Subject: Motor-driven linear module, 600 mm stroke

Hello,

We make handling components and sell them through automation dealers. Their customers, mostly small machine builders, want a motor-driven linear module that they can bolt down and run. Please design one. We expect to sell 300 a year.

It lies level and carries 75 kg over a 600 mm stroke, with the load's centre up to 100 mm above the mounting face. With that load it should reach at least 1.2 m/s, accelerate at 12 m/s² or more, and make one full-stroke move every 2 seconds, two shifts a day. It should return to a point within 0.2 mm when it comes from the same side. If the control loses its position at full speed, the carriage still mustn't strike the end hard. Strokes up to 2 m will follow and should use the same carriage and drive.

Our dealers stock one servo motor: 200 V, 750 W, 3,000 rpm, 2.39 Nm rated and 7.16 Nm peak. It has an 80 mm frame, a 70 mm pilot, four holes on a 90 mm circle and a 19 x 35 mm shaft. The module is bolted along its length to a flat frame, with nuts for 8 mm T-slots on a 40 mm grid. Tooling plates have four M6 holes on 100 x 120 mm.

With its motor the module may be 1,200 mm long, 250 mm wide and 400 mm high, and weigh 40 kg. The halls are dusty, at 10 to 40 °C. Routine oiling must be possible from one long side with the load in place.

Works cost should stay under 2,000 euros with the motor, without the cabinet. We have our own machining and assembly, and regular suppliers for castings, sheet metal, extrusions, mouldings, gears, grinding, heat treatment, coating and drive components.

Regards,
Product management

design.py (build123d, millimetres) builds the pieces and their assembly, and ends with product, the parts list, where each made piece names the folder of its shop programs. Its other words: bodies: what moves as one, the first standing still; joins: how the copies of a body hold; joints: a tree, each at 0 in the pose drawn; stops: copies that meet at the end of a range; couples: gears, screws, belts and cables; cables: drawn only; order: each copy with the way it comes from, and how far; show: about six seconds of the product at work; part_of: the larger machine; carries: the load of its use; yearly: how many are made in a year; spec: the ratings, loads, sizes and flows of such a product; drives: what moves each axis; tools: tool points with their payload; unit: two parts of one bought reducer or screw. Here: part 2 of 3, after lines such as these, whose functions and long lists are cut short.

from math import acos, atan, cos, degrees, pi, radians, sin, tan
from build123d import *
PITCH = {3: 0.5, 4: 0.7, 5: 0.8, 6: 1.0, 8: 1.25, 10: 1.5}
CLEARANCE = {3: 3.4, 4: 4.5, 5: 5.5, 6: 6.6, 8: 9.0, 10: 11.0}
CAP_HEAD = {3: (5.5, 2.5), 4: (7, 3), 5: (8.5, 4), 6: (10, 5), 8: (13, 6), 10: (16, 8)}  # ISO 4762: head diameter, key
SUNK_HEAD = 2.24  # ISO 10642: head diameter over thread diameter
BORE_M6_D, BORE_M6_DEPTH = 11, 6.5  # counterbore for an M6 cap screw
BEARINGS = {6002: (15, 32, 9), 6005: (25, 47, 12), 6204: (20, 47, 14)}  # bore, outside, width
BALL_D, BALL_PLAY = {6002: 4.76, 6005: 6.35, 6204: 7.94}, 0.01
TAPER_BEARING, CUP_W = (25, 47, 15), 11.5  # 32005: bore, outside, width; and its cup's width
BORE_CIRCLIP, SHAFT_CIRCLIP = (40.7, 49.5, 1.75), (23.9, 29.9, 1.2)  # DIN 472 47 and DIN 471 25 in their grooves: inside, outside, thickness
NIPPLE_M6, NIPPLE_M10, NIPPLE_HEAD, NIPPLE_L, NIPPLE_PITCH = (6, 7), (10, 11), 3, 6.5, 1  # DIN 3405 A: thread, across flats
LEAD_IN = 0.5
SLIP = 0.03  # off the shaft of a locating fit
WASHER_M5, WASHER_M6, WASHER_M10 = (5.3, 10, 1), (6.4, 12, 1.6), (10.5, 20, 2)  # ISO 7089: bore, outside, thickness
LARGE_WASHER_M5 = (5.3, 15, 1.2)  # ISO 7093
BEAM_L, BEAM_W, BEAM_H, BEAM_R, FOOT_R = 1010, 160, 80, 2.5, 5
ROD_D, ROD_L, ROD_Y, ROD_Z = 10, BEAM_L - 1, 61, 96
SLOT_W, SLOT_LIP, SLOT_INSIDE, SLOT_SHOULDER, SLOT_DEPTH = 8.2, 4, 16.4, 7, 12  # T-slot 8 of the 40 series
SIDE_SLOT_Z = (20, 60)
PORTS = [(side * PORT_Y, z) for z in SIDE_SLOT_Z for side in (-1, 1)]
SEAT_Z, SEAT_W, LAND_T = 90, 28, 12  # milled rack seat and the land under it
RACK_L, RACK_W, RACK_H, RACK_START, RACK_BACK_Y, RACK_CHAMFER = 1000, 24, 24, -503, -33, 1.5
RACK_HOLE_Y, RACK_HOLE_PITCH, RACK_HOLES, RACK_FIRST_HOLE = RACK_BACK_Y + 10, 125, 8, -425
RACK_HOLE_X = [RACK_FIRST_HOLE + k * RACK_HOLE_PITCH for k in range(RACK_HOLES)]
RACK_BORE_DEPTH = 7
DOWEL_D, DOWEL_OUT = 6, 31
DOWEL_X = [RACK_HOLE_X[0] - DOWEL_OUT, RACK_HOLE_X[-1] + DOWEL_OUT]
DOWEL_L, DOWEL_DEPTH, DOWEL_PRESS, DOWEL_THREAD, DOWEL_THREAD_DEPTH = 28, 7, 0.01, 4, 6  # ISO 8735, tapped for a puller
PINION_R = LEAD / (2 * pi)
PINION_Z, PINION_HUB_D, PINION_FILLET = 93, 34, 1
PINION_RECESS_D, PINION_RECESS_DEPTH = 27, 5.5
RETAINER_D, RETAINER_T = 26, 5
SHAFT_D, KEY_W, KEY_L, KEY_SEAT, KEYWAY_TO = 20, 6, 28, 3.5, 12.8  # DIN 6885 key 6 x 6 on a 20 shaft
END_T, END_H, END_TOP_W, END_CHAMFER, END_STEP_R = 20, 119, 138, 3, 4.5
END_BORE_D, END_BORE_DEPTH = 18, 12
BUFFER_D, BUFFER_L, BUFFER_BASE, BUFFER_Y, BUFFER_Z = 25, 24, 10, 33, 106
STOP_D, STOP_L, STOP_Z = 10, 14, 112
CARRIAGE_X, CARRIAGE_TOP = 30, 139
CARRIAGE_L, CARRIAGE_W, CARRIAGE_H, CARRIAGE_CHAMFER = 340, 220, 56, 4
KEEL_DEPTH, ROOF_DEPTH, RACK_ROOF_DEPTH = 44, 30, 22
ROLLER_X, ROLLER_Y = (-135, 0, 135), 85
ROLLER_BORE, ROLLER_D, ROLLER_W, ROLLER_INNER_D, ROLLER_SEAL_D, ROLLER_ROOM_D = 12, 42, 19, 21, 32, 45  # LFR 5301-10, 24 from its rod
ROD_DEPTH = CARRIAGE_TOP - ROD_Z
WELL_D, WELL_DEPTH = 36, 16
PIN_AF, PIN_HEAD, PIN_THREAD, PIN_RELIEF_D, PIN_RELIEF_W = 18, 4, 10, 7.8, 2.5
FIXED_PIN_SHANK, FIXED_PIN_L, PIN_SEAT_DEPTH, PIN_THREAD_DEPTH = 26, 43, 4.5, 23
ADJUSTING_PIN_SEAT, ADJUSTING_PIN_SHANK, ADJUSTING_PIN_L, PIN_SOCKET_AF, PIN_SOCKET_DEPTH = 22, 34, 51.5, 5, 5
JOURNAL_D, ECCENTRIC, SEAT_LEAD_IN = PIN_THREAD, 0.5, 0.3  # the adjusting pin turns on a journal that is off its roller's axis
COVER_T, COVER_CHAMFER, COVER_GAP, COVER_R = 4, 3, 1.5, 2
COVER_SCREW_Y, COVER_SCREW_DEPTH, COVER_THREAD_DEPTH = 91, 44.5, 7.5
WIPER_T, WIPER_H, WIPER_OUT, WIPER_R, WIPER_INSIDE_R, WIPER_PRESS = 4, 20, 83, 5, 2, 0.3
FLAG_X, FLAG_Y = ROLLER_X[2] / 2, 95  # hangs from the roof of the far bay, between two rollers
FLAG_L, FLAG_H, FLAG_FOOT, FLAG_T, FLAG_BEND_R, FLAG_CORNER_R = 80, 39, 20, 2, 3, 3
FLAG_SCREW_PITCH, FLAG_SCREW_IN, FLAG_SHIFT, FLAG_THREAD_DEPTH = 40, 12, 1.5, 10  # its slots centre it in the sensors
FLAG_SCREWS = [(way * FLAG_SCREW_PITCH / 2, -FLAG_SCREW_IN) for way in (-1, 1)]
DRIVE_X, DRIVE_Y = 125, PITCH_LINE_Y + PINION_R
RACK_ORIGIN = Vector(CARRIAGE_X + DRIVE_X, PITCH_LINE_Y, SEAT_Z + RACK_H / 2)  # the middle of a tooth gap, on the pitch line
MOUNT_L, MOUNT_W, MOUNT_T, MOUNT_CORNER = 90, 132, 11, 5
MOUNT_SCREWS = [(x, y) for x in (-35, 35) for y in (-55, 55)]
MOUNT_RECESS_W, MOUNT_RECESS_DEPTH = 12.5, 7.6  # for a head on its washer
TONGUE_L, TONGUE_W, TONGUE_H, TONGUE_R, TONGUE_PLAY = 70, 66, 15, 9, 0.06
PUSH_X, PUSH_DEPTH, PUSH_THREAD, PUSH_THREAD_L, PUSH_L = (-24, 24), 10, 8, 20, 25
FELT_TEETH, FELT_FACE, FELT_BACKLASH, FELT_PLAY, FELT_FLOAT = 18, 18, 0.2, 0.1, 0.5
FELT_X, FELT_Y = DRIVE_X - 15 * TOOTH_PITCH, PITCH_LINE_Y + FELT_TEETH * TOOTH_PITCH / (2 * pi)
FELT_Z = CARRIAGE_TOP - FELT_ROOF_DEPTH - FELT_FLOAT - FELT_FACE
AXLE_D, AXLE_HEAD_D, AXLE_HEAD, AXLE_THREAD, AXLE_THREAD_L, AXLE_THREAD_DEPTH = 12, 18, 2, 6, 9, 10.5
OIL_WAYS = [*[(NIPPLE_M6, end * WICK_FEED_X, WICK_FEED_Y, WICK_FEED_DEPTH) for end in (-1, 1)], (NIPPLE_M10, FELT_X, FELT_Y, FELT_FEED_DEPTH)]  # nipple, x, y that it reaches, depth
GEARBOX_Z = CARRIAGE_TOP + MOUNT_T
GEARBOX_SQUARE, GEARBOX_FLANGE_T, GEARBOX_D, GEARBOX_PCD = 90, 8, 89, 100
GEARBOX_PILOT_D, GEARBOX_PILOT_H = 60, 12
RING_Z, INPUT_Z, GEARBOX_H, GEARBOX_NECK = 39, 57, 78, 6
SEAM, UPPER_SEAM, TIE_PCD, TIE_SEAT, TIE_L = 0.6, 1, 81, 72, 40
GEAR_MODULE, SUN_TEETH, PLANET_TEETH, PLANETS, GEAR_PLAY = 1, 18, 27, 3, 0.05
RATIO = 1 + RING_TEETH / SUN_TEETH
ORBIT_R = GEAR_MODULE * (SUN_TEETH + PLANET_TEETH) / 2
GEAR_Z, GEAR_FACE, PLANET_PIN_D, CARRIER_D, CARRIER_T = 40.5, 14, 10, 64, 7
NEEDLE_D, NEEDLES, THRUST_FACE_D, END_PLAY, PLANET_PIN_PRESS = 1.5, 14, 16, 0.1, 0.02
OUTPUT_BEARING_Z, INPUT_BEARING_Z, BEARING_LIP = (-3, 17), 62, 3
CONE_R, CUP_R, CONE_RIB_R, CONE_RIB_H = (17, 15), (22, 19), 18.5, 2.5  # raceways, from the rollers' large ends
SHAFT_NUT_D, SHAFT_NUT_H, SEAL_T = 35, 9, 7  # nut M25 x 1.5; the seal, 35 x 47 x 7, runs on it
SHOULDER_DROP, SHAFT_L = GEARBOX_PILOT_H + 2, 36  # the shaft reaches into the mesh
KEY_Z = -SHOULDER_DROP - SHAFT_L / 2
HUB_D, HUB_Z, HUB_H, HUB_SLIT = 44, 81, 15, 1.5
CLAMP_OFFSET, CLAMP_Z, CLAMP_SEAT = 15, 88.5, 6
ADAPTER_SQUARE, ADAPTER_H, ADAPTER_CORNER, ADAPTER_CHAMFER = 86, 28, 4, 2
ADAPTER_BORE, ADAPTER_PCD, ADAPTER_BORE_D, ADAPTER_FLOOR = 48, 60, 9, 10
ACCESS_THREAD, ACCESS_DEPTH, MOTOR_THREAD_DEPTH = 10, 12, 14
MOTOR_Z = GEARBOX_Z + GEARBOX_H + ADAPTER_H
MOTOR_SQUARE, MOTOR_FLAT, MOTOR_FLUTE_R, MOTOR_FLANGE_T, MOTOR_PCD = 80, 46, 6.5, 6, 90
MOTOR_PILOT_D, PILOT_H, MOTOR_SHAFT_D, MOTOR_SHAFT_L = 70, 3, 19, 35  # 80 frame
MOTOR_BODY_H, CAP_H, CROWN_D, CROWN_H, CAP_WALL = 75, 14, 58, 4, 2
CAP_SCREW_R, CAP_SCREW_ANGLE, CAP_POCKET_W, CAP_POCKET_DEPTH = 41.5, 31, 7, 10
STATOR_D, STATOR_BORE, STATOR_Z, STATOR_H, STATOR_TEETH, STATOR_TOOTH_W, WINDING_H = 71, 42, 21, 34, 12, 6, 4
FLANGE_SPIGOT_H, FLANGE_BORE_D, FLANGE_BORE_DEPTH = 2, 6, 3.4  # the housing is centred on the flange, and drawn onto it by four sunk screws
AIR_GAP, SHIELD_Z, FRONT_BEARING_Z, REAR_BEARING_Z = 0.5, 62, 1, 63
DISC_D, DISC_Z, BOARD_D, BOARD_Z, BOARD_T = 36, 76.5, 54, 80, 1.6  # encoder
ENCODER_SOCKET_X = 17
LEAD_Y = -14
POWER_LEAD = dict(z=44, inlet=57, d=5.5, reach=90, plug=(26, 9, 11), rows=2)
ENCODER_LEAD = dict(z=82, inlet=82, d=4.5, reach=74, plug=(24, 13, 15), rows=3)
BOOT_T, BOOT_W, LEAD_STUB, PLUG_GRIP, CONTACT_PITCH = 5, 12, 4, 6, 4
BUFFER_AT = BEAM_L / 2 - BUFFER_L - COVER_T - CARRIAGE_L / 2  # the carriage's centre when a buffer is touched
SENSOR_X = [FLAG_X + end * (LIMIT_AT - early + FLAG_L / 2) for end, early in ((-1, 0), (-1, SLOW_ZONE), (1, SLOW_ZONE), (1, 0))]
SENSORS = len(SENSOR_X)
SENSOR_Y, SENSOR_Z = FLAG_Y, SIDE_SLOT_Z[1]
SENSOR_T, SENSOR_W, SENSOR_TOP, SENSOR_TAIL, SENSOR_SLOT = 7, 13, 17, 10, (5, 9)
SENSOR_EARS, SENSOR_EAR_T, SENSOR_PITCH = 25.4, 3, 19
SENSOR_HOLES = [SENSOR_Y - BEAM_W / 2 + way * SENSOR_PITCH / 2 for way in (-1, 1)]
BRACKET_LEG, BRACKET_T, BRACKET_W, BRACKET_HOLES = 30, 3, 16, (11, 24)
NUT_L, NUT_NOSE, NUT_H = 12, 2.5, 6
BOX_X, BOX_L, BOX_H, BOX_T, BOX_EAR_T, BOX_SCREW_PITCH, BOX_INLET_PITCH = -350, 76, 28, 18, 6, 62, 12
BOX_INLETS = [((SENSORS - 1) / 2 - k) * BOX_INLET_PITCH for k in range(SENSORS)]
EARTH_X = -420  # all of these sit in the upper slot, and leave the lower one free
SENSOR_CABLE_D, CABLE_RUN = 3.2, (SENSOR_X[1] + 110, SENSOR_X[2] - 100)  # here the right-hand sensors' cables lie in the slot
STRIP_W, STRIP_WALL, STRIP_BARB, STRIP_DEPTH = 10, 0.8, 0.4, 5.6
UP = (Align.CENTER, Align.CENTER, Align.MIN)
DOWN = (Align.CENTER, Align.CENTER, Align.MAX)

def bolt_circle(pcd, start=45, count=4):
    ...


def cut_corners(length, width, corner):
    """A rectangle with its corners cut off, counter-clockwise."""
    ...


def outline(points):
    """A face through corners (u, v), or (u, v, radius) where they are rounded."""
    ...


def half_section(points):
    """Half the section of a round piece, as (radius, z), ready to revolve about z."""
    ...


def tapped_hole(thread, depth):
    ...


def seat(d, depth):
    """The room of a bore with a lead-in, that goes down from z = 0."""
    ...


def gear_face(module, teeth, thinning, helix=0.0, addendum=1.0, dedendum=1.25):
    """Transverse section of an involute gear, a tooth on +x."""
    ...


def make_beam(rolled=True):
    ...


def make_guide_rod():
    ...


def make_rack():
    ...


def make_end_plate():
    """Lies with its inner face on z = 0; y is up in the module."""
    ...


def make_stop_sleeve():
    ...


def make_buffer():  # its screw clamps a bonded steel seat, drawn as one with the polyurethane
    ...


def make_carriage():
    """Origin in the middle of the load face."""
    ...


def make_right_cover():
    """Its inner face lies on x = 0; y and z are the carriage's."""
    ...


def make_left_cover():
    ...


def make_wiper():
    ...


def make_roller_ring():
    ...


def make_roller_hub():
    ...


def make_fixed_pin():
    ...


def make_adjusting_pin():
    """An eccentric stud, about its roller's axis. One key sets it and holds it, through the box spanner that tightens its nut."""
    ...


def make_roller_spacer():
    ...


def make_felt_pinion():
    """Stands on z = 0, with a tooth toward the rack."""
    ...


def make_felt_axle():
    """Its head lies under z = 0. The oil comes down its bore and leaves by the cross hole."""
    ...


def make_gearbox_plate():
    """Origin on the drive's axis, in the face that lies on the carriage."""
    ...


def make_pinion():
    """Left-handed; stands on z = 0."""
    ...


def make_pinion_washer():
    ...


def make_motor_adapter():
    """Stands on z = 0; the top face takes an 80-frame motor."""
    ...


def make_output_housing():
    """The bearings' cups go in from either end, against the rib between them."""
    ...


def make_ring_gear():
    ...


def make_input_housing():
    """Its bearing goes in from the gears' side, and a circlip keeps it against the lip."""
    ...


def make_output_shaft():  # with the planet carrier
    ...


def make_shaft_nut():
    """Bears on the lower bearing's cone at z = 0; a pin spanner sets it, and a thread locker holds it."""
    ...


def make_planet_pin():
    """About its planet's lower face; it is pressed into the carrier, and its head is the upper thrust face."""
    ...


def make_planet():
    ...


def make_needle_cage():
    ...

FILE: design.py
def make_sun_shaft():  # with its clamp hub
    journal, bearing_top = BEARINGS[6005][0] / 2, INPUT_BEARING_Z + BEARINGS[6005][2]
    shaft_end = MOTOR_Z - GEARBOX_Z - MOTOR_SHAFT_L
    groove, clip_z = SHAFT_CIRCLIP[0] / 2, INPUT_BEARING_Z - SHAFT_CIRCLIP[2] - END_PLAY
    with BuildPart() as shaft:
        extrude(Plane.XY.offset(GEAR_Z) * gear_face(GEAR_MODULE, SUN_TEETH, GEAR_PLAY), INPUT_Z - GEAR_Z)
        revolve(half_section([(0, INPUT_Z), (journal, INPUT_Z), (journal, clip_z), (groove, clip_z), (groove, INPUT_BEARING_Z), (journal, INPUT_BEARING_Z),
                              (journal, bearing_top), (journal + BEARING_LIP, bearing_top), (journal + BEARING_LIP, HUB_Z),
                              (HUB_D / 2, HUB_Z), (HUB_D / 2, HUB_Z + HUB_H), (0, HUB_Z + HUB_H)]), Axis.Z)
        with Locations((0, 0, HUB_Z + HUB_H)):
            add(seat(MOTOR_SHAFT_D, HUB_Z + HUB_H - shaft_end + 1), mode=Mode.SUBTRACT)
        with Locations((0, 0, HUB_Z - HUB_SLIT)):  # slit along the hub, and half round under it
            Box(HUB_SLIT, HUB_D / 2, HUB_H + HUB_SLIT, align=(Align.CENTER, Align.MAX, Align.MIN), mode=Mode.SUBTRACT)
            Box(HUB_D, HUB_D / 2, HUB_SLIT, align=(Align.CENTER, Align.MAX, Align.MIN), mode=Mode.SUBTRACT)
        with Locations(Location((0, -CLAMP_OFFSET, CLAMP_Z), (0, -90, 0))):
            Cylinder(2.5, HUB_D / 2, align=DOWN, mode=Mode.SUBTRACT)
            Cylinder(CLEARANCE[5] / 2, CLAMP_SEAT, align=UP, mode=Mode.SUBTRACT)
            with Locations((0, 0, CLAMP_SEAT)):
                Cylinder(ADAPTER_BORE_D / 2, HUB_D / 2, align=UP, mode=Mode.SUBTRACT)
    return shaft.part


def make_shaft_seal():
    r, shaft = TAPER_BEARING[1] / 2, SHAFT_NUT_D / 2
    with BuildPart() as seal:
        revolve(half_section([(r, 0), (r, SEAL_T), (r - 1.5, SEAL_T), (r - 1.5, 1.5), (shaft + 2.5, 1.5), (shaft + 2.5, SEAL_T - 1),
                              (shaft + 1, SEAL_T - 1), (shaft, SEAL_T - 2.5), (shaft + 1, 0)]), Axis.Z)
    return seal.part


def make_bearing_cone():
    """Of a taper roller bearing; its back stands on z = 0."""
    bore, _, width = TAPER_BEARING
    large, small = CONE_R
    rib_top = CONE_RIB_H + (width - CUP_W - CONE_RIB_H) * (CONE_RIB_R - large) / (CUP_R[0] - large)
    with BuildPart() as cone:
        revolve(half_section([(bore / 2, 0), (CONE_RIB_R, 0), (CONE_RIB_R, rib_top), (large, CONE_RIB_H), (small, width - 1.5), (small, width), (bore / 2, width)]), Axis.Z)
    return cone.part


def make_bearing_cup():  # with its row of rollers
    _, outside, width = TAPER_BEARING
    large, small = (r + BALL_PLAY for r in CONE_R)
    with BuildPart() as cup:
        revolve(half_section([(outside / 2, width - CUP_W), (outside / 2, width), (CUP_R[1], width), (small, width - 1.5), (large, CONE_RIB_H + BALL_PLAY), (CUP_R[0], width - CUP_W)]), Axis.Z)
    return cup.part


def make_circlip(inside, outside, thickness):  # its lugs aren't drawn
    """Bears on its bearing at z = 0."""
    with BuildPart() as clip:
        with BuildSketch():
            Circle(outside / 2)
            Circle(inside / 2, mode=Mode.SUBTRACT)
            Rectangle(outside, inside / 5, align=(Align.MIN, Align.CENTER), mode=Mode.SUBTRACT)
        extrude(amount=-thickness)
    return clip.part


def make_inner_ring(number):
    """Of a sealed ball bearing that stands on z = 0."""
    bore, outside, width = BEARINGS[number]
    ball, pitch_r = BALL_D[number], (bore + outside) / 4
    with BuildPart() as ring:
        with BuildSketch(Plane.XZ):
            with Locations((bore / 2, 0)):
                Rectangle(pitch_r - 0.3 * ball - bore / 2, width, align=(Align.MIN, Align.MIN))
            with Locations((pitch_r, width / 2)):
                Circle(ball / 2 + BALL_PLAY, mode=Mode.SUBTRACT)
        revolve(axis=Axis.Z)
    return ring.part


def make_outer_ring(number):  # with its row of balls and two seals
    bore, outside, width = BEARINGS[number]
    ball, pitch_r = BALL_D[number], (bore + outside) / 4
    with BuildPart() as ring:
        with BuildSketch(Plane.XZ):
            with Locations((outside / 2, 0)):
                Rectangle(outside / 2 - pitch_r - 0.3 * ball, width, align=(Align.MAX, Align.MIN))
            with Locations((pitch_r, width / 2)):
                Circle(ball / 2)
            with Locations((pitch_r + 0.2, 0.8), (pitch_r + 0.2, width - 0.8)):
                Rectangle(0.6 * ball, 0.8)
        revolve(axis=Axis.Z)
    return ring.part


def make_key():
    with BuildPart() as key:
        with BuildSketch(Plane.YZ):
            SlotOverall(KEY_L, KEY_W, rotation=90)
        extrude(amount=KEY_W)
    return key.part


# ---------------------------------------------------------------- the bought servo motor, all about its flange
def motor_face():
    with BuildSketch(mode=Mode.PRIVATE) as sketch:
        add(outline(cut_corners(MOTOR_SQUARE, MOTOR_SQUARE, (MOTOR_SQUARE - MOTOR_FLAT) / 2)))
        with Locations(*bolt_circle(MOTOR_PCD)):
            Circle(MOTOR_FLUTE_R, mode=Mode.SUBTRACT)
    return sketch.sketch_local.face()


def lead_place(lead):
    """Where a lead passes the motor's wall."""
    return Location((MOTOR_SQUARE / 2, LEAD_Y, lead["inlet"]), (0, 90, 0))


def make_motor_flange():
    bore, outside, width = BEARINGS[6204]
    pilot, top = (MOTOR_PILOT_D - SLIP) / 2, FRONT_BEARING_Z + width
    spigot, spigot_top = (STATOR_D - SLIP) / 2, MOTOR_FLANGE_T + FLANGE_SPIGOT_H
    with BuildPart() as flange:
        extrude(outline(cut_corners(MOTOR_SQUARE, MOTOR_SQUARE, 3)), MOTOR_FLANGE_T)
        revolve(half_section([(0, -PILOT_H), (pilot - LEAD_IN, -PILOT_H), (pilot, LEAD_IN - PILOT_H), (pilot, 0), (spigot, 0), (spigot, spigot_top - LEAD_IN),
                              (spigot - LEAD_IN, spigot_top), (outside / 2 + 4, spigot_top), (outside / 2 + 4, top), (0, top)]), Axis.Z)
        with Locations((0, 0, top)):
            CounterBoreHole(bore / 2 + 5, outside / 2, width)
        with Locations(*bolt_circle(MOTOR_PCD)):
            Hole(3)
        with Locations(*[Location((*p, 0), (180, 0, 0)) for p in bolt_circle(2 * CAP_SCREW_R, CAP_SCREW_ANGLE)]):
            CounterBoreHole(CLEARANCE[3] / 2, FLANGE_BORE_D / 2, FLANGE_BORE_DEPTH, MOTOR_FLANGE_T)
    return flange.part


def make_motor_housing():
    bore, outside, width = BEARINGS[6002]
    with BuildPart() as housing:
        extrude(Plane.XY.offset(MOTOR_FLANGE_T) * motor_face(), MOTOR_BODY_H - MOTOR_FLANGE_T)
        Cylinder(STATOR_D / 2, SHIELD_Z, align=UP, mode=Mode.SUBTRACT)
        Cylinder(outside / 2, REAR_BEARING_Z + width, align=UP, mode=Mode.SUBTRACT)
        Hole(bore / 2 + 4)
        with Locations(lead_place(POWER_LEAD)):
            Cylinder(POWER_LEAD["d"] / 2, 12, align=DOWN, mode=Mode.SUBTRACT)
        for z, align in ((MOTOR_FLANGE_T, UP), (MOTOR_BODY_H, DOWN)):  # M3 for the flange and for the cap
            with Locations(*[(*p, z) for p in bolt_circle(2 * CAP_SCREW_R, CAP_SCREW_ANGLE)]):
                Cylinder(1.5, 9, align=align, mode=Mode.SUBTRACT)
    return housing.part


def make_stator():
    with BuildPart() as stator:
        with BuildSketch(Plane.XY.offset(STATOR_Z)):
            Circle(STATOR_D / 2)
            Circle(STATOR_D / 2 - 4, mode=Mode.SUBTRACT)
            with PolarLocations(STATOR_BORE / 2, STATOR_TEETH):
                Rectangle((STATOR_D - STATOR_BORE) / 2 - 2, STATOR_TOOTH_W, align=(Align.MIN, Align.CENTER))
                Rectangle(1.5, 9, align=(Align.MIN, Align.CENTER))
        extrude(amount=STATOR_H)
    return stator.part


def make_winding():  # twelve coils of 54 turns and their connecting ring
    core = make_stator()
    with BuildPart() as winding:
        with Locations((0, 0, STATOR_Z + STATOR_H / 2)):
            with PolarLocations(STATOR_BORE / 2 + 1.5, STATOR_TEETH):
                Box(8, 11, STATOR_H + 2 * WINDING_H, align=(Align.MIN, Align.CENTER, Align.CENTER))
        with BuildSketch(Plane.XY.offset(STATOR_Z + STATOR_H + WINDING_H)):
            Circle(STATOR_D / 2 - 3)
            Circle(STATOR_BORE / 2 + 3, mode=Mode.SUBTRACT)
        extrude(amount=1.5)
        add(core, mode=Mode.SUBTRACT)
    return winding.part


def make_rotor():
    front, rear, r = BEARINGS[6204][0] / 2, BEARINGS[6002][0] / 2, (MOTOR_SHAFT_D - SLIP / 2) / 2
    shoulder, magnets = FRONT_BEARING_Z + BEARINGS[6204][2], STATOR_BORE / 2 - AIR_GAP
    with BuildPart() as rotor:
        revolve(half_section([(0, -MOTOR_SHAFT_L), (r - 1, -MOTOR_SHAFT_L), (r, 1 - MOTOR_SHAFT_L), (r, -PILOT_H), (front, -PILOT_H), (front, shoulder), (front + 2.5, shoulder),
                              (front + 2.5, STATOR_Z), (magnets, STATOR_Z), (magnets, STATOR_Z + STATOR_H), (rear + 2, STATOR_Z + STATOR_H), (rear + 2, REAR_BEARING_Z),
                              (rear, REAR_BEARING_Z), (rear, DISC_Z), (4, DISC_Z), (4, DISC_Z + 2), (0, DISC_Z + 2)]), Axis.Z)
        with Locations((0, 0, STATOR_Z)):  # gaps between ten magnets
            with PolarLocations(magnets, 10):
                Box(5, 2, STATOR_H, align=UP, mode=Mode.SUBTRACT)
    return rotor.part


def make_encoder_disc():
    with BuildPart() as disc:
        with Locations((0, 0, DISC_Z)):
            Cylinder(DISC_D / 2, 1, align=UP)
            Hole(4)
    return disc.part


def make_encoder_board():  # with its posts, read head, chip and socket
    with BuildPart() as board:
        with Locations((0, 0, BOARD_Z)):
            Cylinder(BOARD_D / 2, BOARD_T, align=UP)
            with PolarLocations(BOARD_D / 2 - 4, 3, 60):
                Cylinder(2.5, BOARD_Z - MOTOR_BODY_H, align=DOWN)
            with Locations((3 - DISC_D / 2, 0)):
                Box(6, 8, 2, align=DOWN)
        with Locations((0, 0, BOARD_Z + BOARD_T)):
            Box(12, 12, 1.5, align=UP)
            with Locations((ENCODER_SOCKET_X, LEAD_Y / 2)):
                Box(5, 12, 4, align=UP)
    return board.part


def make_encoder_cap():
    top = MOTOR_BODY_H + CAP_H
    with BuildPart() as cap:
        extrude(Plane.XY.offset(MOTOR_BODY_H) * motor_face(), CAP_H)
        revolve(half_section([(0, top), (CROWN_D / 2 + 1, top), (CROWN_D / 2, top + CROWN_H, 2), (0, top + CROWN_H)]), Axis.Z)
        with Locations((0, 0, MOTOR_BODY_H)):
            Cylinder(STATOR_D / 2 - 1, CAP_H - CAP_WALL, align=UP, mode=Mode.SUBTRACT)
            Cylinder(CROWN_D / 2 - CAP_WALL, CAP_H + CROWN_H - CAP_WALL, align=UP, mode=Mode.SUBTRACT)
        with BuildSketch(Plane.XY.offset(top)):  # screw pockets, open at the corners
            with PolarLocations(CAP_SCREW_R + CAP_POCKET_W / 2, 4, CAP_SCREW_ANGLE):
                SlotCenterToCenter(CAP_POCKET_W, CAP_POCKET_W)
        extrude(amount=-CAP_POCKET_DEPTH, mode=Mode.SUBTRACT)
        with Locations(*[(*p, top) for p in bolt_circle(2 * CAP_SCREW_R, CAP_SCREW_ANGLE)]):
            Hole(CLEARANCE[3] / 2)
        with Locations(lead_place(ENCODER_LEAD)):
            Cylinder(ENCODER_LEAD["d"] / 2, 12, align=DOWN, mode=Mode.SUBTRACT)
    return cap.part


def plug_place(lead):
    """Where a lead enters its plug."""
    return Location((lead["reach"], LEAD_Y, lead["z"]), (0, 90, 0))


def make_lead(lead):
    """Runs along z from its moulded boot, which lies on z = 0."""
    drop = lead["inlet"] - lead["z"]
    with BuildPart() as tail:
        with BuildSketch():  # boot
            with Locations((drop / 2, 0)):
                RectangleRounded(drop + BOOT_W, BOOT_W, 3)
        extrude(amount=BOOT_T)
        Cylinder(lead["d"] / 2, LEAD_STUB, align=DOWN)
        with Locations((drop, 0)):
            Cylinder(lead["d"] / 2, lead["reach"] - MOTOR_SQUARE / 2 + PLUG_GRIP, align=UP)
    return tail.part


def make_plug(lead):
    """Keyed by its latch; the lead enters at z = 0."""
    length, high, wide = lead["plug"]
    with BuildPart() as plug:
        with BuildSketch():
            RectangleRounded(high - 2, wide - 2, 2)
        extrude(amount=length / 3)
        with BuildSketch(Plane.XY.offset(length / 3)):
            RectangleRounded(high, wide, 1.5)
        extrude(amount=2 * length / 3)
        with Locations((-high / 2, 0, 0.65 * length)):  # latch
            Box(3, wide / 3, length / 3)
        Cylinder(lead["d"] / 2, PLUG_GRIP, align=UP, mode=Mode.SUBTRACT)
        with Locations((0, 0, length)):  # contact cavities
            with GridLocations(CONTACT_PITCH, CONTACT_PITCH, lead["rows"], lead["rows"]):
                Hole(1.4, length / 3)
    return plug.part


# ================================================================ sensors
def make_sensor_flag():
    """The foot lies under z = 0; the blade hangs about y = 0."""
    t, r = FLAG_T, FLAG_BEND_R
    toe = t / 2 - FLAG_FOOT
    with BuildPart() as flag:
        extrude(Plane.YZ * outline([(t / 2, 0, r + t), (toe, 0), (toe, -t), (-t / 2, -t, r), (-t / 2, -FLAG_H), (t / 2, -FLAG_H)]), FLAG_L / 2, both=True)
        fillet(flag.edges().filter_by(Axis.Y).group_by(Axis.Z)[0] + flag.edges().filter_by(Axis.Z).group_by(Axis.Y)[0], FLAG_CORNER_R)
        with BuildSketch():
            with Locations(*FLAG_SCREWS):
                SlotCenterToCenter(2 * FLAG_SHIFT, CLEARANCE[4], rotation=90)
        extrude(amount=-t, mode=Mode.SUBTRACT)
    return flag.part


def make_sensor_bracket():
    """A slice of angle: its foot lies on y = 0 and its leg on x = 0."""
    leg, t = BRACKET_LEG, BRACKET_T
    with BuildPart() as bracket:
        extrude(outline([(0, 0), (leg, 0), (leg, t), (t, t), (t, leg), (0, leg)]), BRACKET_W / 2, both=True)
        with Locations(*[Location((x, t, 0), (-90, 0, 0)) for x in BRACKET_HOLES]):
            Hole(CLEARANCE[5] / 2)
        with Locations(*[Location((t, y, 0), (0, 90, 0)) for y in SENSOR_HOLES]):
            Hole(1.5)
    return bracket.part


def make_sensor():
    """The flag runs through its slot along x."""
    with BuildPart() as sensor:
        with Locations((0, 0, -SENSOR_TAIL)):
            Box(SENSOR_T, SENSOR_W, SENSOR_TOP + SENSOR_TAIL, align=UP)
        with Locations((0, 0, SENSOR_TOP)):
            Box(SENSOR_T, *SENSOR_SLOT, align=DOWN, mode=Mode.SUBTRACT)
        with BuildSketch(Plane.YZ.offset(SENSOR_T / 2 - SENSOR_EAR_T)):
            SlotOverall(SENSOR_EARS, SENSOR_EARS - SENSOR_PITCH)
            with GridLocations(SENSOR_PITCH, 0, 2, 1):
                Circle(1.6, mode=Mode.SUBTRACT)
        extrude(amount=SENSOR_EAR_T)
    return sensor.part


def make_slot_nut():
    """Bears on the lips at z = 0 and lies along x."""
    nose, body, straight = SLOT_W / 2 - 0.2, SLOT_INSIDE / 2 - 0.6, SLOT_SHOULDER - SLOT_LIP - 0.2
    half = [(body - NUT_H + straight, -NUT_H), (body, -straight), (body, 0), (nose, 0), (nose, NUT_NOSE)]
    with BuildPart() as nut:
        extrude(Plane.YZ * outline(half + [(-y, z) for y, z in half[::-1]]), NUT_L / 2, both=True)
        Hole(2.5)
    return nut.part


def make_slot_cover():
    """Lies along x on z = 0; its two barbs snap behind the lips of a T-slot 8."""
    leg, catch = SLOT_W / 2 - 0.1, -SLOT_LIP - 0.1
    half = [(leg - STRIP_WALL, 0), (leg - STRIP_WALL, -STRIP_DEPTH), (leg - 0.3, -STRIP_DEPTH), (SLOT_W / 2 + STRIP_BARB, catch), (leg, catch),
            (leg, 0), (STRIP_W / 2, 0), (STRIP_W / 2 - 0.5, STRIP_WALL)]
    with BuildPart() as strip:
        extrude(Plane.YZ * outline(half + [(-y, z) for y, z in half[::-1]]), (CABLE_RUN[1] - CABLE_RUN[0]) / 2, both=True)
    return strip.part


def make_junction_box():
    """Lies on z = 0; its inlets face +y, the M12 connector stands up."""
    with BuildPart() as box:
        with BuildSketch():
            RectangleRounded(BOX_L, BOX_H, 4)
        extrude(amount=BOX_EAR_T)
        with BuildSketch():
            RectangleRounded(BOX_SCREW_PITCH - 12, BOX_H, 3)
        extrude(amount=BOX_T)
        with Locations((0, 0, BOX_T)):
            Cylinder(6, 10, align=UP)
        with Locations((0, 0, BOX_T + 10)):
            Hole(4.2, 8)
        with Locations(*[Location((x, BOX_H / 2, BOX_T / 2), (-90, 0, 0)) for x in BOX_INLETS]):
            Cylinder(4, 5, align=UP)
        with GridLocations(BOX_SCREW_PITCH, 0, 2, 1):
            Hole(CLEARANCE[5] / 2)
    return box.part


# ================================================================ standard parts
def hex_socket(key, top, depth):
    with BuildSketch(Plane.XY.offset(top), mode=Mode.PRIVATE) as sketch:
        RegularPolygon(key / 2, 6, major_radius=False)
    return Solid.extrude(sketch.sketch.face(), (0, 0, -depth))


def shank(d, length):
    tip = min(0.12 * d, 0.6)
    return [(0, -length), (d / 2 - tip, -length), (d / 2, tip - length)]


def make_cap_screw(d, length):
    head, key = CAP_HEAD[d]
    with BuildPart() as screw:
        revolve(half_section(shank(d, length) + [(d / 2, 0), (head / 2, 0), (head / 2, 0.9 * d), (head / 2 - 0.1 * d, d), (0, d)]), Axis.Z)
        add(hex_socket(key, d, 0.55 * d), mode=Mode.SUBTRACT)
    return screw.part


def make_sunk_screw(d, length, key):
    head = SUNK_HEAD * d / 2
    with BuildPart() as screw:
        revolve(half_section(shank(d, length) + [(d / 2, d / 2 - head), (head, 0), (0, 0)]), Axis.Z)
        add(hex_socket(key, 0, 0.44 * d), mode=Mode.SUBTRACT)
    return screw.part


def make_set_screw(d, length):
    with BuildPart() as screw:
        revolve(half_section(shank(d, length) + [(d / 2, 0), (0, 0)]), Axis.Z)
        add(hex_socket(d / 2, 0, 0.39 * length), mode=Mode.SUBTRACT)
    return screw.part


def make_dowel():
    with BuildPart() as dowel:
        Cylinder(DOWEL_D / 2, DOWEL_L, align=UP)
        chamfer(dowel.edges().filter_by(GeomType.CIRCLE), 0.6)
        with Locations((0, 0, DOWEL_L)):
            add(tapped_hole(DOWEL_THREAD, DOWEL_THREAD_DEPTH), mode=Mode.SUBTRACT)
    return dowel.part


def make_nipple(d, across):  # its ball and spring aren't drawn
    """A funnel nipple; its head stands on z = 0."""
    with BuildPart() as nipple:
        with BuildSketch():
            RegularPolygon(across / 2, 6, major_radius=False)
        extrude(amount=NIPPLE_HEAD)
        revolve(half_section(shank(d, NIPPLE_L) + [(d / 2, 0), (0, 0)]), Axis.Z)
        with Locations((0, 0, NIPPLE_HEAD)):
            CounterSinkHole(1, 2.75, counter_sink_angle=90)
    return nipple.part


def make_washer(bore, outside, thickness):
    with BuildPart() as washer:
        Cylinder(outside / 2, thickness, align=UP)
        Hole(bore / 2)
    return washer.part


def make_lock_nut(d, across, height, collar):
    with BuildPart() as nut:
        with BuildSketch():
            RegularPolygon(across / 2, 6, major_radius=False)
        extrude(amount=height + collar)
        revolve(half_section([(d / 2, 0), (across / 2, 0), (across * 0.6, 1.2), (across * 0.6, height - 1.2), (across / 2, height), (across / 2 - 0.5, height),
                              (across / 2 - 0.5, height + collar, 1.5), (d / 2, height + collar)]), Axis.Z, mode=Mode.INTERSECT)
    return nut.part


# ================================================================ assembly
AT_CARRIAGE = Pos(CARRIAGE_X, 0, CARRIAGE_TOP)
AT_MOUNT = AT_CARRIAGE * Pos(DRIVE_X, DRIVE_Y)
AT_GEARBOX = AT_MOUNT * Pos(0, 0, MOUNT_T)
AT_MOTOR = AT_GEARBOX * Pos(0, 0, GEARBOX_H + ADAPTER_H)
AT_PLANETS = [AT_GEARBOX * Pos(*p, GEAR_Z) for p in bolt_circle(2 * ORBIT_R, 0, PLANETS)]
AT_FIXED = [AT_CARRIAGE * Pos(x, ROLLER_Y, -ROD_DEPTH) for x in ROLLER_X]
AT_ADJUSTING = [AT_CARRIAGE * Pos(x + ECCENTRIC, -ROLLER_Y, -ROD_DEPTH) for x in ROLLER_X]  # the pins stand at mid-adjustment
AT_ROLLERS = AT_FIXED + AT_ADJUSTING
AT_ENDS = [Plane((end * BEAM_L / 2, 0, 0), (0, end, 0), (end, 0, 0)).location for end in (-1, 1)]
FLIP, OUTWARD = Rot(180, 0, 0), Rot(-90, 0, 0)  # z turned down; z turned toward the far side
AT_BUFFERS = [Pos(end * BEAM_L / 2, BUFFER_Y, BUFFER_Z) * Rot(0, -end * 90, 0) for end in (-1, 1)]
AT_STOPS = [Pos(end * BEAM_L / 2, 0, STOP_Z) * Rot(0, -end * 90, 0) for end in (-1, 1)]
AT_NUTS = [AT_CARRIAGE * Pos(x, -ROLLER_Y, -WELL_DEPTH) for x in ROLLER_X]
AT_FELT = Pos(CARRIAGE_X + FELT_X, FELT_Y, FELT_Z)
AT_NIPPLES = [AT_CARRIAGE * Pos(x, CARRIAGE_W / 2, -depth) * OUTWARD for _, x, _, depth in OIL_WAYS]
AT_OUTPUT_BEARINGS = [AT_GEARBOX * Pos(0, 0, OUTPUT_BEARING_Z[0]), AT_GEARBOX * Pos(0, 0, OUTPUT_BEARING_Z[1] + TAPER_BEARING[2]) * FLIP]
AT_INPUT_BEARING = AT_GEARBOX * Pos(0, 0, INPUT_BEARING_Z)
AT_PLATE_WASHERS = [AT_MOUNT * Pos(*p, MOUNT_T - MOUNT_RECESS_DEPTH) for p in MOUNT_SCREWS]
AT_FLAG = AT_CARRIAGE * Pos(FLAG_X, FLAG_Y, -ROOF_DEPTH)
AT_BRACKET_SCREWS = [Pos(x + SENSOR_T / 2 + hole, BEAM_W / 2, SENSOR_Z) * OUTWARD for x in SENSOR_X for hole in BRACKET_HOLES]
AT_BOX = Pos(BOX_X, BEAM_W / 2, SENSOR_Z) * OUTWARD
AT_BOX_SCREWS = [AT_BOX * Pos(way * BOX_SCREW_PITCH / 2, 0) for way in (-1, 1)]
AT_EARTH = Pos(EARTH_X, BEAM_W / 2, SENSOR_Z) * OUTWARD

if __name__ == "__main__":
    rod, end_plate, buffer, sleeve, wiper = make_guide_rod(), make_end_plate(), make_buffer(), make_stop_sleeve(), make_wiper()
    roller_ring, roller_hub, spacer = make_roller_ring(), make_roller_hub(), make_roller_spacer()
    fixed_pin, adjusting_pin, planet, planet_pin = make_fixed_pin(), make_adjusting_pin(), make_planet(), make_planet_pin()
    cone, cup, needle_cage = make_bearing_cone(), make_bearing_cup(), make_needle_cage()
    sensor, bracket, slot_nut = make_sensor(), make_sensor_bracket(), make_slot_nut()
    retainer = Pos(AT_GEARBOX.position.X, DRIVE_Y, PINION_Z + PINION_RECESS_DEPTH - RETAINER_T) * FLIP
    assembly = Compound(children=[
        Location() * make_beam(),  # Beam-1
        *[Pos(0, way * ROD_Y, ROD_Z) * rod for way in (-1, 1)],  # Guide rod
        Location(RACK_ORIGIN) * make_rack(),  # Rack-1
        Pos(DOWEL_X[0], RACK_HOLE_Y, SEAT_Z - DOWEL_DEPTH) * make_dowel(),  # Rack dowel-1
        *[Pos(x, RACK_HOLE_Y, SEAT_Z + RACK_H - RACK_BORE_DEPTH) * make_cap_screw(6, 30) for x in RACK_HOLE_X],  # Rack screw
        *[at * end_plate for at in AT_ENDS],  # End plate
        *[at * Pos(*p, END_T - END_BORE_DEPTH) * make_cap_screw(10, 30) for at in AT_ENDS for p in PORTS],  # End screw
        *[at * buffer for at in AT_BUFFERS],  # Buffer
        *[at * Pos(0, 0, BUFFER_BASE) * make_cap_screw(6, 20) for at in AT_BUFFERS],  # Buffer screw
        *[at * sleeve for at in AT_STOPS],  # Stop sleeve
        *[at * Pos(0, 0, STOP_L) * make_cap_screw(6, 25) for at in AT_STOPS],  # Stop screw
        AT_CARRIAGE * make_carriage(),  # Carriage-1
        *[at * roller_ring for at in AT_ROLLERS],  # Track roller
        *[at * roller_hub for at in AT_ROLLERS],  # Roller hub
        *[at * Pos(0, 0, ROLLER_W / 2) * spacer for at in AT_ROLLERS],  # Roller spacer
        *[at * Pos(0, 0, -ROLLER_W / 2) * fixed_pin for at in AT_FIXED],  # Fixed pin
        *[at * Pos(0, 0, -ROLLER_W / 2) * adjusting_pin for at in AT_ADJUSTING],  # Adjusting pin
        *[at * make_washer(*WASHER_M10) for at in AT_NUTS],  # Roller washer
        *[at * Pos(0, 0, WASHER_M10[2]) * make_lock_nut(10, 16, 8.4, 3) for at in AT_NUTS],  # Roller nut
        *[AT_CARRIAGE * Plane((end * (CARRIAGE_L / 2 - WIPER_T), 0, 0), (0, end, 0), (end, 0, 0)).location * wiper for end in (-1, 1)],  # Wiper
        AT_FELT * make_felt_pinion(),  # Felt pinion-1
        AT_FELT * make_felt_axle(),  # Felt axle-1
        *[at * make_nipple(*NIPPLE_M6) for at in AT_NIPPLES[:2]],  # Wiper nipple
        AT_NIPPLES[2] * make_nipple(*NIPPLE_M10),  # Rack nipple-1
        AT_CARRIAGE * Pos(-CARRIAGE_L / 2, 0) * make_left_cover(),  # Left cover-1
        AT_CARRIAGE * Pos(CARRIAGE_L / 2, 0) * make_right_cover(),  # Right cover-1

        *[AT_CARRIAGE * Pos(end * (CARRIAGE_L / 2 + COVER_T), way * COVER_SCREW_Y, -COVER_SCREW_DEPTH) * Rot(0, end * 90, 0) * make_sunk_screw(4, 10, 2.5) for end in (-1, 1) for way in (-1, 1)],  # Cover screw
        AT_MOUNT * make_gearbox_plate(),  # Gearbox plate-1
        *[at * make_washer(*WASHER_M6) for at in AT_PLATE_WASHERS],  # Plate washer
        *[at * Pos(0, 0, WASHER_M6[2]) * make_cap_screw(6, 16) for at in AT_PLATE_WASHERS],  # Plate screw
        *[AT_MOUNT * Pos(x, TONGUE_W / 2 + PUSH_L, -PUSH_DEPTH) * OUTWARD * make_set_screw(PUSH_THREAD, PUSH_L) for x in PUSH_X],  # Push screw
        *[AT_MOUNT * Pos(*p, BORE_M6_DEPTH) * FLIP * make_cap_screw(6, 12) for p in bolt_circle(GEARBOX_PCD)],  # Gearbox screw
        AT_GEARBOX * make_output_housing(),  # Gearbox output housing-1
        AT_GEARBOX * make_ring_gear(),  # Ring gear-1
        AT_GEARBOX * make_input_housing(),  # Gearbox input housing-1
        *[AT_GEARBOX * Pos(*p, TIE_SEAT) * make_cap_screw(3, TIE_L) for p in bolt_circle(TIE_PCD, 0)],  # Tie screw
        AT_GEARBOX * make_output_shaft(),  # Output shaft-1
        *[at * planet_pin for at in AT_PLANETS],  # Planet pin
        *[at * planet for at in AT_PLANETS],  # Planet gear
        *[at * needle_cage for at in AT_PLANETS],  # Needle cage
        AT_GEARBOX * make_sun_shaft(),  # Sun shaft-1
        AT_GEARBOX * Pos(0, 0, -GEARBOX_PILOT_H) * make_shaft_seal(),  # Shaft seal-1
        *[at * cup for at in AT_OUTPUT_BEARINGS],  # Output bearing cup
        *[at * cone for at in AT_OUTPUT_BEARINGS],  # Output bearing cone
        AT_OUTPUT_BEARINGS[0] * make_shaft_nut(),  # Shaft nut-1
        AT_INPUT_BEARING * make_outer_ring(6005),  # Gearbox bearing outer-1
        AT_INPUT_BEARING * make_inner_ring(6005),  # Gearbox bearing inner-1
        AT_INPUT_BEARING * make_circlip(*BORE_CIRCLIP),  # Bore circlip-1
        AT_INPUT_BEARING * make_circlip(*SHAFT_CIRCLIP),  # Shaft circlip-1
        AT_GEARBOX * Pos(-CLAMP_SEAT, -CLAMP_OFFSET, CLAMP_Z) * Rot(0, -90, 0) * make_cap_screw(5, 16),  # Clamp screw-1
        AT_GEARBOX * Pos(SHAFT_D / 2 - KEY_SEAT, 0, KEY_Z) * make_key(),  # Key-1
        AT_GEARBOX * Pos(0, 0, PINION_Z - GEARBOX_Z) * make_pinion(),  # Pinion-1
        retainer * make_pinion_washer(),  # Pinion washer-1
        retainer * make_sunk_screw(6, 20, 4),  # Pinion screw-1
        AT_GEARBOX * Pos(0, 0, GEARBOX_H) * make_motor_adapter(),  # Motor adapter-1
        *[AT_GEARBOX * Pos(*p, GEARBOX_H + ADAPTER_FLOOR) * make_cap_screw(5, 20) for p in bolt_circle(ADAPTER_PCD, 0)],  # Adapter screw
        AT_GEARBOX * Pos(-ADAPTER_SQUARE / 2, -CLAMP_OFFSET, CLAMP_Z) * Rot(0, -90, 0) * make_set_screw(ACCESS_THREAD, 8),  # Access plug-1
        AT_MOTOR * make_motor_flange(),  # Motor flange-1
        AT_MOTOR * make_motor_housing(),  # Motor housing-1
        *[AT_MOTOR * Pos(*p, FLANGE_BORE_DEPTH) * FLIP * make_cap_screw(3, 10) for p in bolt_circle(2 * CAP_SCREW_R, CAP_SCREW_ANGLE)],  # Flange screw
        AT_MOTOR * make_stator(),  # Motor stator-1
        AT_MOTOR * make_winding(),  # Motor winding-1
        AT_MOTOR * make_rotor(),  # Motor rotor-1
        AT_MOTOR * Pos(0, 0, FRONT_BEARING_Z) * make_outer_ring(6204),  # Front bearing outer-1
        AT_MOTOR * Pos(0, 0, FRONT_BEARING_Z) * make_inner_ring(6204),  # Front bearing inner-1
        AT_MOTOR * Pos(0, 0, REAR_BEARING_Z) * make_outer_ring(6002),  # Rear bearing outer-1
        AT_MOTOR * Pos(0, 0, REAR_BEARING_Z) * make_inner_ring(6002),  # Rear bearing inner-1
        AT_MOTOR * make_encoder_disc(),  # Encoder disc-1
        AT_MOTOR * make_encoder_board(),  # Encoder board-1
        AT_MOTOR * make_encoder_cap(),  # Encoder cap-1
        *[AT_MOTOR * Pos(*p, MOTOR_BODY_H + CAP_H - CAP_POCKET_DEPTH) * make_cap_screw(3, 10) for p in bolt_circle(2 * CAP_SCREW_R, CAP_SCREW_ANGLE)],  # Cap screw
        AT_MOTOR * lead_place(POWER_LEAD) * make_lead(POWER_LEAD),  # Power lead-1
        AT_MOTOR * lead_place(ENCODER_LEAD) * make_lead(ENCODER_LEAD),  # Encoder lead-1
        AT_MOTOR * plug_place(POWER_LEAD) * make_plug(POWER_LEAD),  # Power plug-1
        AT_MOTOR * plug_place(ENCODER_LEAD) * make_plug(ENCODER_LEAD),  # Encoder plug-1
        *[AT_MOTOR * Pos(*p, MOTOR_FLANGE_T) * make_cap_screw(5, 16) for p in bolt_circle(MOTOR_PCD)],  # Motor screw
        AT_FLAG * make_sensor_flag(),  # Sensor flag-1
        *[AT_FLAG * Pos(*p, -FLAG_T) * FLIP * make_cap_screw(4, 10) for p in FLAG_SCREWS],  # Flag screw
        *[at * Pos(0, 0, -SLOT_LIP) * slot_nut for at in AT_BRACKET_SCREWS + AT_BOX_SCREWS],  # Slot nut
        *[Pos(x + SENSOR_T / 2, BEAM_W / 2, SENSOR_Z) * bracket for x in SENSOR_X],  # Sensor bracket
        *[at * Pos(0, 0, BRACKET_T) * make_cap_screw(5, 12) for at in AT_BRACKET_SCREWS],  # Bracket screw
        *[Pos(x, SENSOR_Y, SENSOR_Z) * sensor for x in SENSOR_X],  # Sensor
        *[Pos(x + SENSOR_T / 2 - SENSOR_EAR_T, BEAM_W / 2 + y, SENSOR_Z) * Rot(0, -90, 0) * make_cap_screw(3, 6) for x in SENSOR_X for y in SENSOR_HOLES],  # Sensor screw
        AT_BOX * make_junction_box(),  # Junction box-1
        *[at * Pos(0, 0, BOX_EAR_T) * make_cap_screw(5, 16) for at in AT_BOX_SCREWS],  # Box screw
        Pos(sum(CABLE_RUN) / 2, BEAM_W / 2, SENSOR_Z) * OUTWARD * make_slot_cover(),  # Slot cover-1
        AT_EARTH * Pos(0, 0, -SLOT_LIP) * slot_nut,  # Earth nut-1
        AT_EARTH * make_washer(*LARGE_WASHER_M5),  # Large washer-1
        AT_EARTH * Pos(0, 0, LARGE_WASHER_M5[2]) * make_washer(*WASHER_M5),  # Earth washer-1
        AT_EARTH * Pos(0, 0, LARGE_WASHER_M5[2] + WASHER_M5[2]) * make_cap_screw(5, 12),  # Earth screw-1
    ])


# ================================================================ product
def copies(name, count, first=1):
    return [f"{name}-{k}" for k in range(first, first + count)]


def thread(d, start, end, male=False, pitch=None):
    return {"male": male, "d": d, "pitch": pitch or PITCH[d], "from": list(start), "to": list(end)}


def made(folder, material, finish, **more):
    return {"folder": folder, "material": material, "finish": finish, **more}


def part_of(unit, material, finish, grams, **more):
    return {"bought": unit, "material": material, "finish": finish, "grams": grams, **more}


def put(names, way, travel):
    return {"put": names, "from": way, "travel": travel}


def upright_hinge(name, on, at):
    return {"name": name, "type": "hinge", "on": on, "moves": name, "at": list(at.position), "axis": [0, 0, 1]}


MOTOR_NM, MOTOR_PEAK_NM, MOTOR_RPM, EFFICIENCY, PAYLOAD_KG = 2.39, 7.16, 3000, 0.92, 75
THRUST = RATIO * EFFICIENCY * 1000 / PINION_R  # N for each N m of the motor
TRAVEL = [-BUFFER_AT - CARRIAGE_X, BUFFER_AT - CARRIAGE_X]
ALUMINIUM, SILVER = "aluminium 6061-T6", "anodised aluminium"
GEARBOX = "planetary gearbox, 90 frame with tapped flange, ratio 5, 19 input bore, 60 x 12 pilot, 20 x 36 keyed output shaft in two 32005 taper roller bearings"
FELT_PINION = "felt lubricating pinion, module 2, 18 teeth, left-hand helix, on its hollow M6 axle"
SERVO = "AC servo motor 200 V 750 W 3000 rpm, 80 frame, 23-bit encoder, with power and encoder leads"
ROLLER = "track roller bearing LFR 5301-10, 12 x 42 x 19, double row, sealed, grooved for a 10 rod"
GEARBOX_FIXED = ["Gearbox output housing-1", "Ring gear-1", "Gearbox input housing-1", "Shaft seal-1", *copies("Tie screw", 4), *copies("Output bearing cup", 2),
                 "Gearbox bearing outer-1", "Bore circlip-1"]
GEARBOX_OUTPUT = ["Output shaft-1", *copies("Planet pin", PLANETS), *copies("Output bearing cone", 2), "Shaft nut-1"]
GEARBOX_INPUT = ["Sun shaft-1", "Gearbox bearing inner-1", "Shaft circlip-1"]
GEARBOX_MOVING = [*GEARBOX_OUTPUT, *GEARBOX_INPUT, *copies("Planet gear", PLANETS), *copies("Needle cage", PLANETS)]
NIPPLES = [*copies("Wiper nipple", 2), "Rack nipple-1"]
SERVO_FIXED = ["Motor flange-1", "Motor housing-1", *copies("Flange screw", 4), "Motor stator-1", "Motor winding-1", "Front bearing outer-1", "Rear bearing outer-1",
               "Encoder board-1", "Encoder cap-1", *copies("Cap screw", 4), "Power lead-1", "Encoder lead-1", "Power plug-1", "Encoder plug-1"]
SERVO_MOVING = ["Motor rotor-1", "Front bearing inner-1", "Rear bearing inner-1", "Encoder disc-1"]
NUT_THREAD = [thread(5, (0, 0, NUT_NOSE), (0, 0, -NUT_H))]
LOCKED = [("Pinion screw-1", "Output shaft-1"), ("Access plug-1", "Motor adapter-1"), *[(name, "Carriage-1") for name in copies("Fixed pin", 3) + copies("Push screw", 2)]]
X, Y, Z, NEG_X, NEG_Z = [1, 0, 0], [0, 1, 0], [0, 0, 1], [-1, 0, 0], [0, 0, -1]


def motor_wires(lead, d, terminal):
    """The cores of a lead inside the motor, from its boot to their terminal."""
    ends = [(MOTOR_SQUARE / 2 - LEAD_STUB, LEAD_Y, lead["inlet"]), terminal]
    return {"d": d, "finish": "black rubber", "through": [["carriage", list(AT_MOTOR.position + Vector(p)), NEG_X] for p in ends]}


def sensor_cable(k):
    """From the sensor's tail along the beam, between its two slots, and up into the junction box; the right-hand pair's lie in the upper slot on their way."""
    x, inlet, side = SENSOR_X[k], BOX_X + BOX_INLETS[k], BEAM_W / 2
    inlet_z, run_z = SENSOR_Z - BOX_H / 2 - 5, SIDE_SLOT_Z[0] + 8
    run_y = SENSOR_Y + 2 - k * (SENSOR_CABLE_D + 1)
    way = [([x, SENSOR_Y, SENSOR_Z - SENSOR_TAIL], NEG_Z)]
    if x > 0:
        inside, lane = side - SLOT_SHOULDER - 1, (SENSORS - 1.5 - k) * (SENSOR_CABLE_D + 0.4)
        way += [([x - 20, run_y, run_z + 4 + lane], NEG_X), ([CABLE_RUN[1] + 75, run_y, run_z + 4 + lane], NEG_X), ([CABLE_RUN[1] + 40, side + 3, SENSOR_Z + lane], NEG_X),
                *[([end, inside, SENSOR_Z + lane], NEG_X) for end in (CABLE_RUN[1] + 5, CABLE_RUN[0] - 5)],
                ([CABLE_RUN[0] - 40, side + 3, SENSOR_Z + lane], NEG_X), ([CABLE_RUN[0] - 80, run_y, run_z], NEG_X)]
    else:
        way += [([x - 22, run_y, run_z], NEG_X)]
    way += [([inlet + 14, run_y, run_z], NEG_X), ([inlet, side + BOX_T / 2, inlet_z], Z)]
    return {"d": SENSOR_CABLE_D, "finish": "black rubber", "through": [["frame", *point] for point in way]}


def oil_flow(nipple, outlet):
    """From a hand oil gun at the nipple to the mouth that a felt covers."""
    return {"of": "oil", "bar": 2, "in": list(nipple.position), "out": list(outlet.position), "bore": 1}


product = {
    "name": "Rack-driven linear module 160, stroke 600",
    "yearly": 300,
    "part_of": "gantry or handling machine",  # which guards the travel and carries the cabinet; the module stands by itself, and is bolted down by its T-slots for work
    "pieces": {
        "Beam": made("beam", "aluminium 6063-T6", SILVER, set=True),  # its lips are rolled over the rods
        "Guide rod": made("guide_rod", "hardened shaft steel", "steel"),
        "End plate": made("end_plate", ALUMINIUM, SILVER),
        "Stop sleeve": made("stop_sleeve", "free-cutting steel 11SMnPb30", "zinc steel"),
        "Carriage": made("carriage", ALUMINIUM, SILVER, threads=[thread(PIN_THREAD, (x, ROLLER_Y, PIN_SEAT_DEPTH - ROOF_DEPTH), (x, ROLLER_Y, PIN_THREAD_DEPTH - ROOF_DEPTH)) for x in ROLLER_X]),
        "Left cover": made("left_cover", ALUMINIUM, SILVER),
        "Right cover": made("right_cover", ALUMINIUM, SILVER),
        "Wiper": made("wiper", "felt", "white felt"),
        "Fixed pin": made("fixed_pin", "alloy steel 42CrMo4", "zinc steel", threads=[thread(PIN_THREAD, (0, 0, FIXED_PIN_SHANK + PIN_RELIEF_W), (0, 0, FIXED_PIN_L), True)]),
        "Adjusting pin": made("adjusting_pin", "alloy steel 42CrMo4", "zinc steel", threads=[thread(PIN_THREAD, (-ECCENTRIC, 0, ADJUSTING_PIN_SHANK + PIN_RELIEF_W), (-ECCENTRIC, 0, ADJUSTING_PIN_L), True)]),
        "Roller spacer": made("roller_spacer", "steel C45", "blackened steel"),
        "Gearbox plate": made("gearbox_plate", ALUMINIUM, SILVER),
        "Pinion": made("pinion", "alloy steel 42CrMo4", "steel"),
        "Pinion washer": made("pinion_washer", "steel C45", "blackened steel"),
        "Motor adapter": made("motor_adapter", ALUMINIUM, SILVER),
        "Sensor flag": made("sensor_flag", "structural steel S355", "zinc steel"),
        "Sensor bracket": made("sensor_bracket", "aluminium 6063-T6", SILVER),
        "Rack": part_of(f"helical rack, module 2, 24 x 24, right-hand 19.53 degrees, hardened and ground, holes at 125, supplied cut to {RACK_L} with reamed dowel holes", "steel C45", "steel", 4020),
        "Felt pinion": part_of(FELT_PINION, "felt", "white felt", 8),
        "Felt axle": part_of(FELT_PINION, "free-cutting steel 11SMnPb30", "zinc steel", 21,
                             threads=[thread(AXLE_THREAD, (0, 0, FELT_FACE + FELT_FLOAT), (0, 0, FELT_FACE + FELT_FLOAT + AXLE_THREAD_L), True)]),
        **{name: part_of(f"funnel lubricating nipple DIN 3405 A M{size} x {NIPPLE_PITCH}", "free-cutting steel 11SMnPb30", "zinc steel", grams,
                         threads=[thread(size, (0, 0, 0), (0, 0, -NIPPLE_L), True, NIPPLE_PITCH)]) for name, (size, _), grams in (("Wiper nipple", NIPPLE_M6, 2), ("Rack nipple", NIPPLE_M10, 6))},
        "Track roller": part_of(ROLLER, "bearing steel 100Cr6", "steel", 100),  # its two rows of balls aren't drawn
        "Roller hub": part_of(ROLLER, "bearing steel 100Cr6", "steel", 35),
        "Gearbox output housing": part_of(GEARBOX, ALUMINIUM, "aluminium", 500, threads=[thread(6, (*p, 0), (*p, GEARBOX_FLANGE_T)) for p in bolt_circle(GEARBOX_PCD)]),
        "Ring gear": part_of(GEARBOX, "alloy steel 42CrMo4", "stainless steel", 330),
        "Gearbox input housing": part_of(GEARBOX, ALUMINIUM, "aluminium", 230, threads=[thread(5, (*p, GEARBOX_H), (*p, GEARBOX_H - 12)) for p in bolt_circle(ADAPTER_PCD, 0)]),
        "Output shaft": part_of(GEARBOX, "alloy steel 42CrMo4", "steel", 430, threads=[thread(6, (0, 0, -SHOULDER_DROP - SHAFT_L), (0, 0, 16 - SHOULDER_DROP - SHAFT_L))]),
        "Shaft nut": part_of(GEARBOX, "steel C45", "steel", 32),
        "Output bearing cup": part_of(GEARBOX, "bearing steel 100Cr6", "steel", 72),
        "Output bearing cone": part_of(GEARBOX, "bearing steel 100Cr6", "steel", 42),
        "Bore circlip": part_of(GEARBOX, "spring steel", "blackened steel", 7.5),
        "Shaft circlip": part_of(GEARBOX, "spring steel", "blackened steel", 1.9),
        "Planet pin": part_of(GEARBOX, "bearing steel 100Cr6", "steel", 15),
        "Planet gear": part_of(GEARBOX, "case-hardening steel 16MnCr5", "steel", 47),
        "Needle cage": part_of(GEARBOX, "bearing steel 100Cr6", "steel", 3),
        "Sun shaft": part_of(GEARBOX, "case-hardening steel 16MnCr5", "steel", 260, threads=[thread(5, (HUB_SLIT / 2, -CLAMP_OFFSET, CLAMP_Z), (14, -CLAMP_OFFSET, CLAMP_Z))]),
        "Tie screw": part_of(GEARBOX, "bolt steel 23MnB4", "blackened steel", 2.5),
        "Shaft seal": part_of(GEARBOX, "rubber NBR", "black rubber", 8),
        "Gearbox bearing outer": part_of(GEARBOX, "bearing steel 100Cr6", "steel", 52),  # every bearing's row of balls or rollers is drawn as a ring
        "Gearbox bearing inner": part_of(GEARBOX, "bearing steel 100Cr6", "steel", 28),
        "Motor flange": part_of(SERVO, "aluminium A380", "aluminium", 125),
        "Motor housing": part_of(SERVO, "aluminium 6063-T6", SILVER, 415),
        "Motor stator": part_of(SERVO, "electrical steel M270-35A", "blackened steel", 430),  # a stack of insulated 0.35 laminations, drawn as one
        "Motor winding": part_of(SERVO, "copper", "copper", 245),
        "Motor rotor": part_of(SERVO, "steel C45", "steel", 510),  # shaft, core and ten magnets as one
        "Front bearing outer": part_of(SERVO, "bearing steel 100Cr6", "steel", 70),
        "Front bearing inner": part_of(SERVO, "bearing steel 100Cr6", "steel", 36),
        "Rear bearing outer": part_of(SERVO, "bearing steel 100Cr6", "steel", 20),
        "Rear bearing inner": part_of(SERVO, "bearing steel 100Cr6", "steel", 10),
        "Encoder disc": part_of(SERVO, "glass", "chrome", 3),
        "Encoder board": part_of(SERVO, "FR4", "green plastic", 14),
        "Encoder cap": part_of(SERVO, "PBT-GF30", "#3c3c40 plastic", 50),
        "Cap screw": part_of(SERVO, "bolt steel 23MnB4", "blackened steel", 1.3),
        "Flange screw": part_of(SERVO, "bolt steel 23MnB4", "blackened steel", 1.3),
        "Power lead": part_of(SERVO, "PVC", "#303034 plastic", 7),
        "Encoder lead": part_of(SERVO, "PVC", "#303034 plastic", 4),
        "Power plug": part_of(SERVO, "PA6 V0", "#303034 plastic", 4),
        "Encoder plug": part_of(SERVO, "PA6 V0", "#303034 plastic", 7),
        "Buffer": part_of("polyurethane buffer 25 x 24 with a steel seat for an M6 screw", "TPU", "light grey plastic", 16),
        "Sensor": part_of("slot photo sensor EE-SX670-WR, 24 V 35 mA NPN, 5 mm slot, with four-core cable", "PBT-GF30", "black plastic", 4),
        "Junction box": part_of("sensor junction box 24 V, four inlets, M12 8-pin connector", "PA6-GF30", "black plastic", 55),
        "Slot nut": part_of("T-slot nut, slot 8, M5", "steel C45", "zinc steel", 7, threads=NUT_THREAD),
        "Earth nut": part_of("earthing T-slot nut, slot 8, M5, with points that cut through anodising", "steel C45", "zinc steel", 7, threads=NUT_THREAD),  # points not drawn
        "Slot cover": part_of("cover strip for slot 8, cut to length", "PP", "light grey plastic", 5, flexible=True),
        "Large washer": part_of("large washer ISO 7093 M5", "steel DC01", "zinc steel", 1.5),
        "Key": part_of(f"parallel key DIN 6885 A {KEY_W} x {KEY_W} x {KEY_L}", "steel C45", "steel", 9),
        "Rack dowel": part_of(f"dowel pin with puller thread ISO 8735 {DOWEL_D} x {DOWEL_L}", "bearing steel 100Cr6", "steel", 5.5),
        "Roller nut": {"bought": "ISO7040 M10"},
        "Roller washer": {"bought": "ISO7089 M10"},
        "Plate washer": {"bought": "ISO7089 M6"},
        "Earth washer": {"bought": "ISO7089 M5"},
        "Cover screw": {"bought": "ISO10642 M4x10", "finish": "zinc steel"},
        "Pinion screw": {"bought": "ISO10642 M6x20"},
        "Push screw": {"bought": f"ISO4026 M{PUSH_THREAD}x{PUSH_L}"},
        "Access plug": {"bought": "ISO4026 M10x8", "finish": "blackened steel"},
        **{f"{name} screw": {"bought": f"ISO4762 {size}", "finish": "blackened steel"} for name, size in {
            "Rack": "M6x30", "End": "M10x30", "Buffer": "M6x20", "Plate": "M6x16", "Gearbox": "M6x12", "Clamp": "M5x16", "Adapter": "M5x20",
            "Motor": "M5x16", "Flag": "M4x10", "Bracket": "M5x12", "Sensor": "M3x6", "Box": "M5x16"}.items()},
        "Stop screw": {"bought": "ISO4762 M6x25", "finish": "zinc steel"},
        "Earth screw": {"bought": "ISO4762 M5x12", "finish": "zinc steel"},
    },
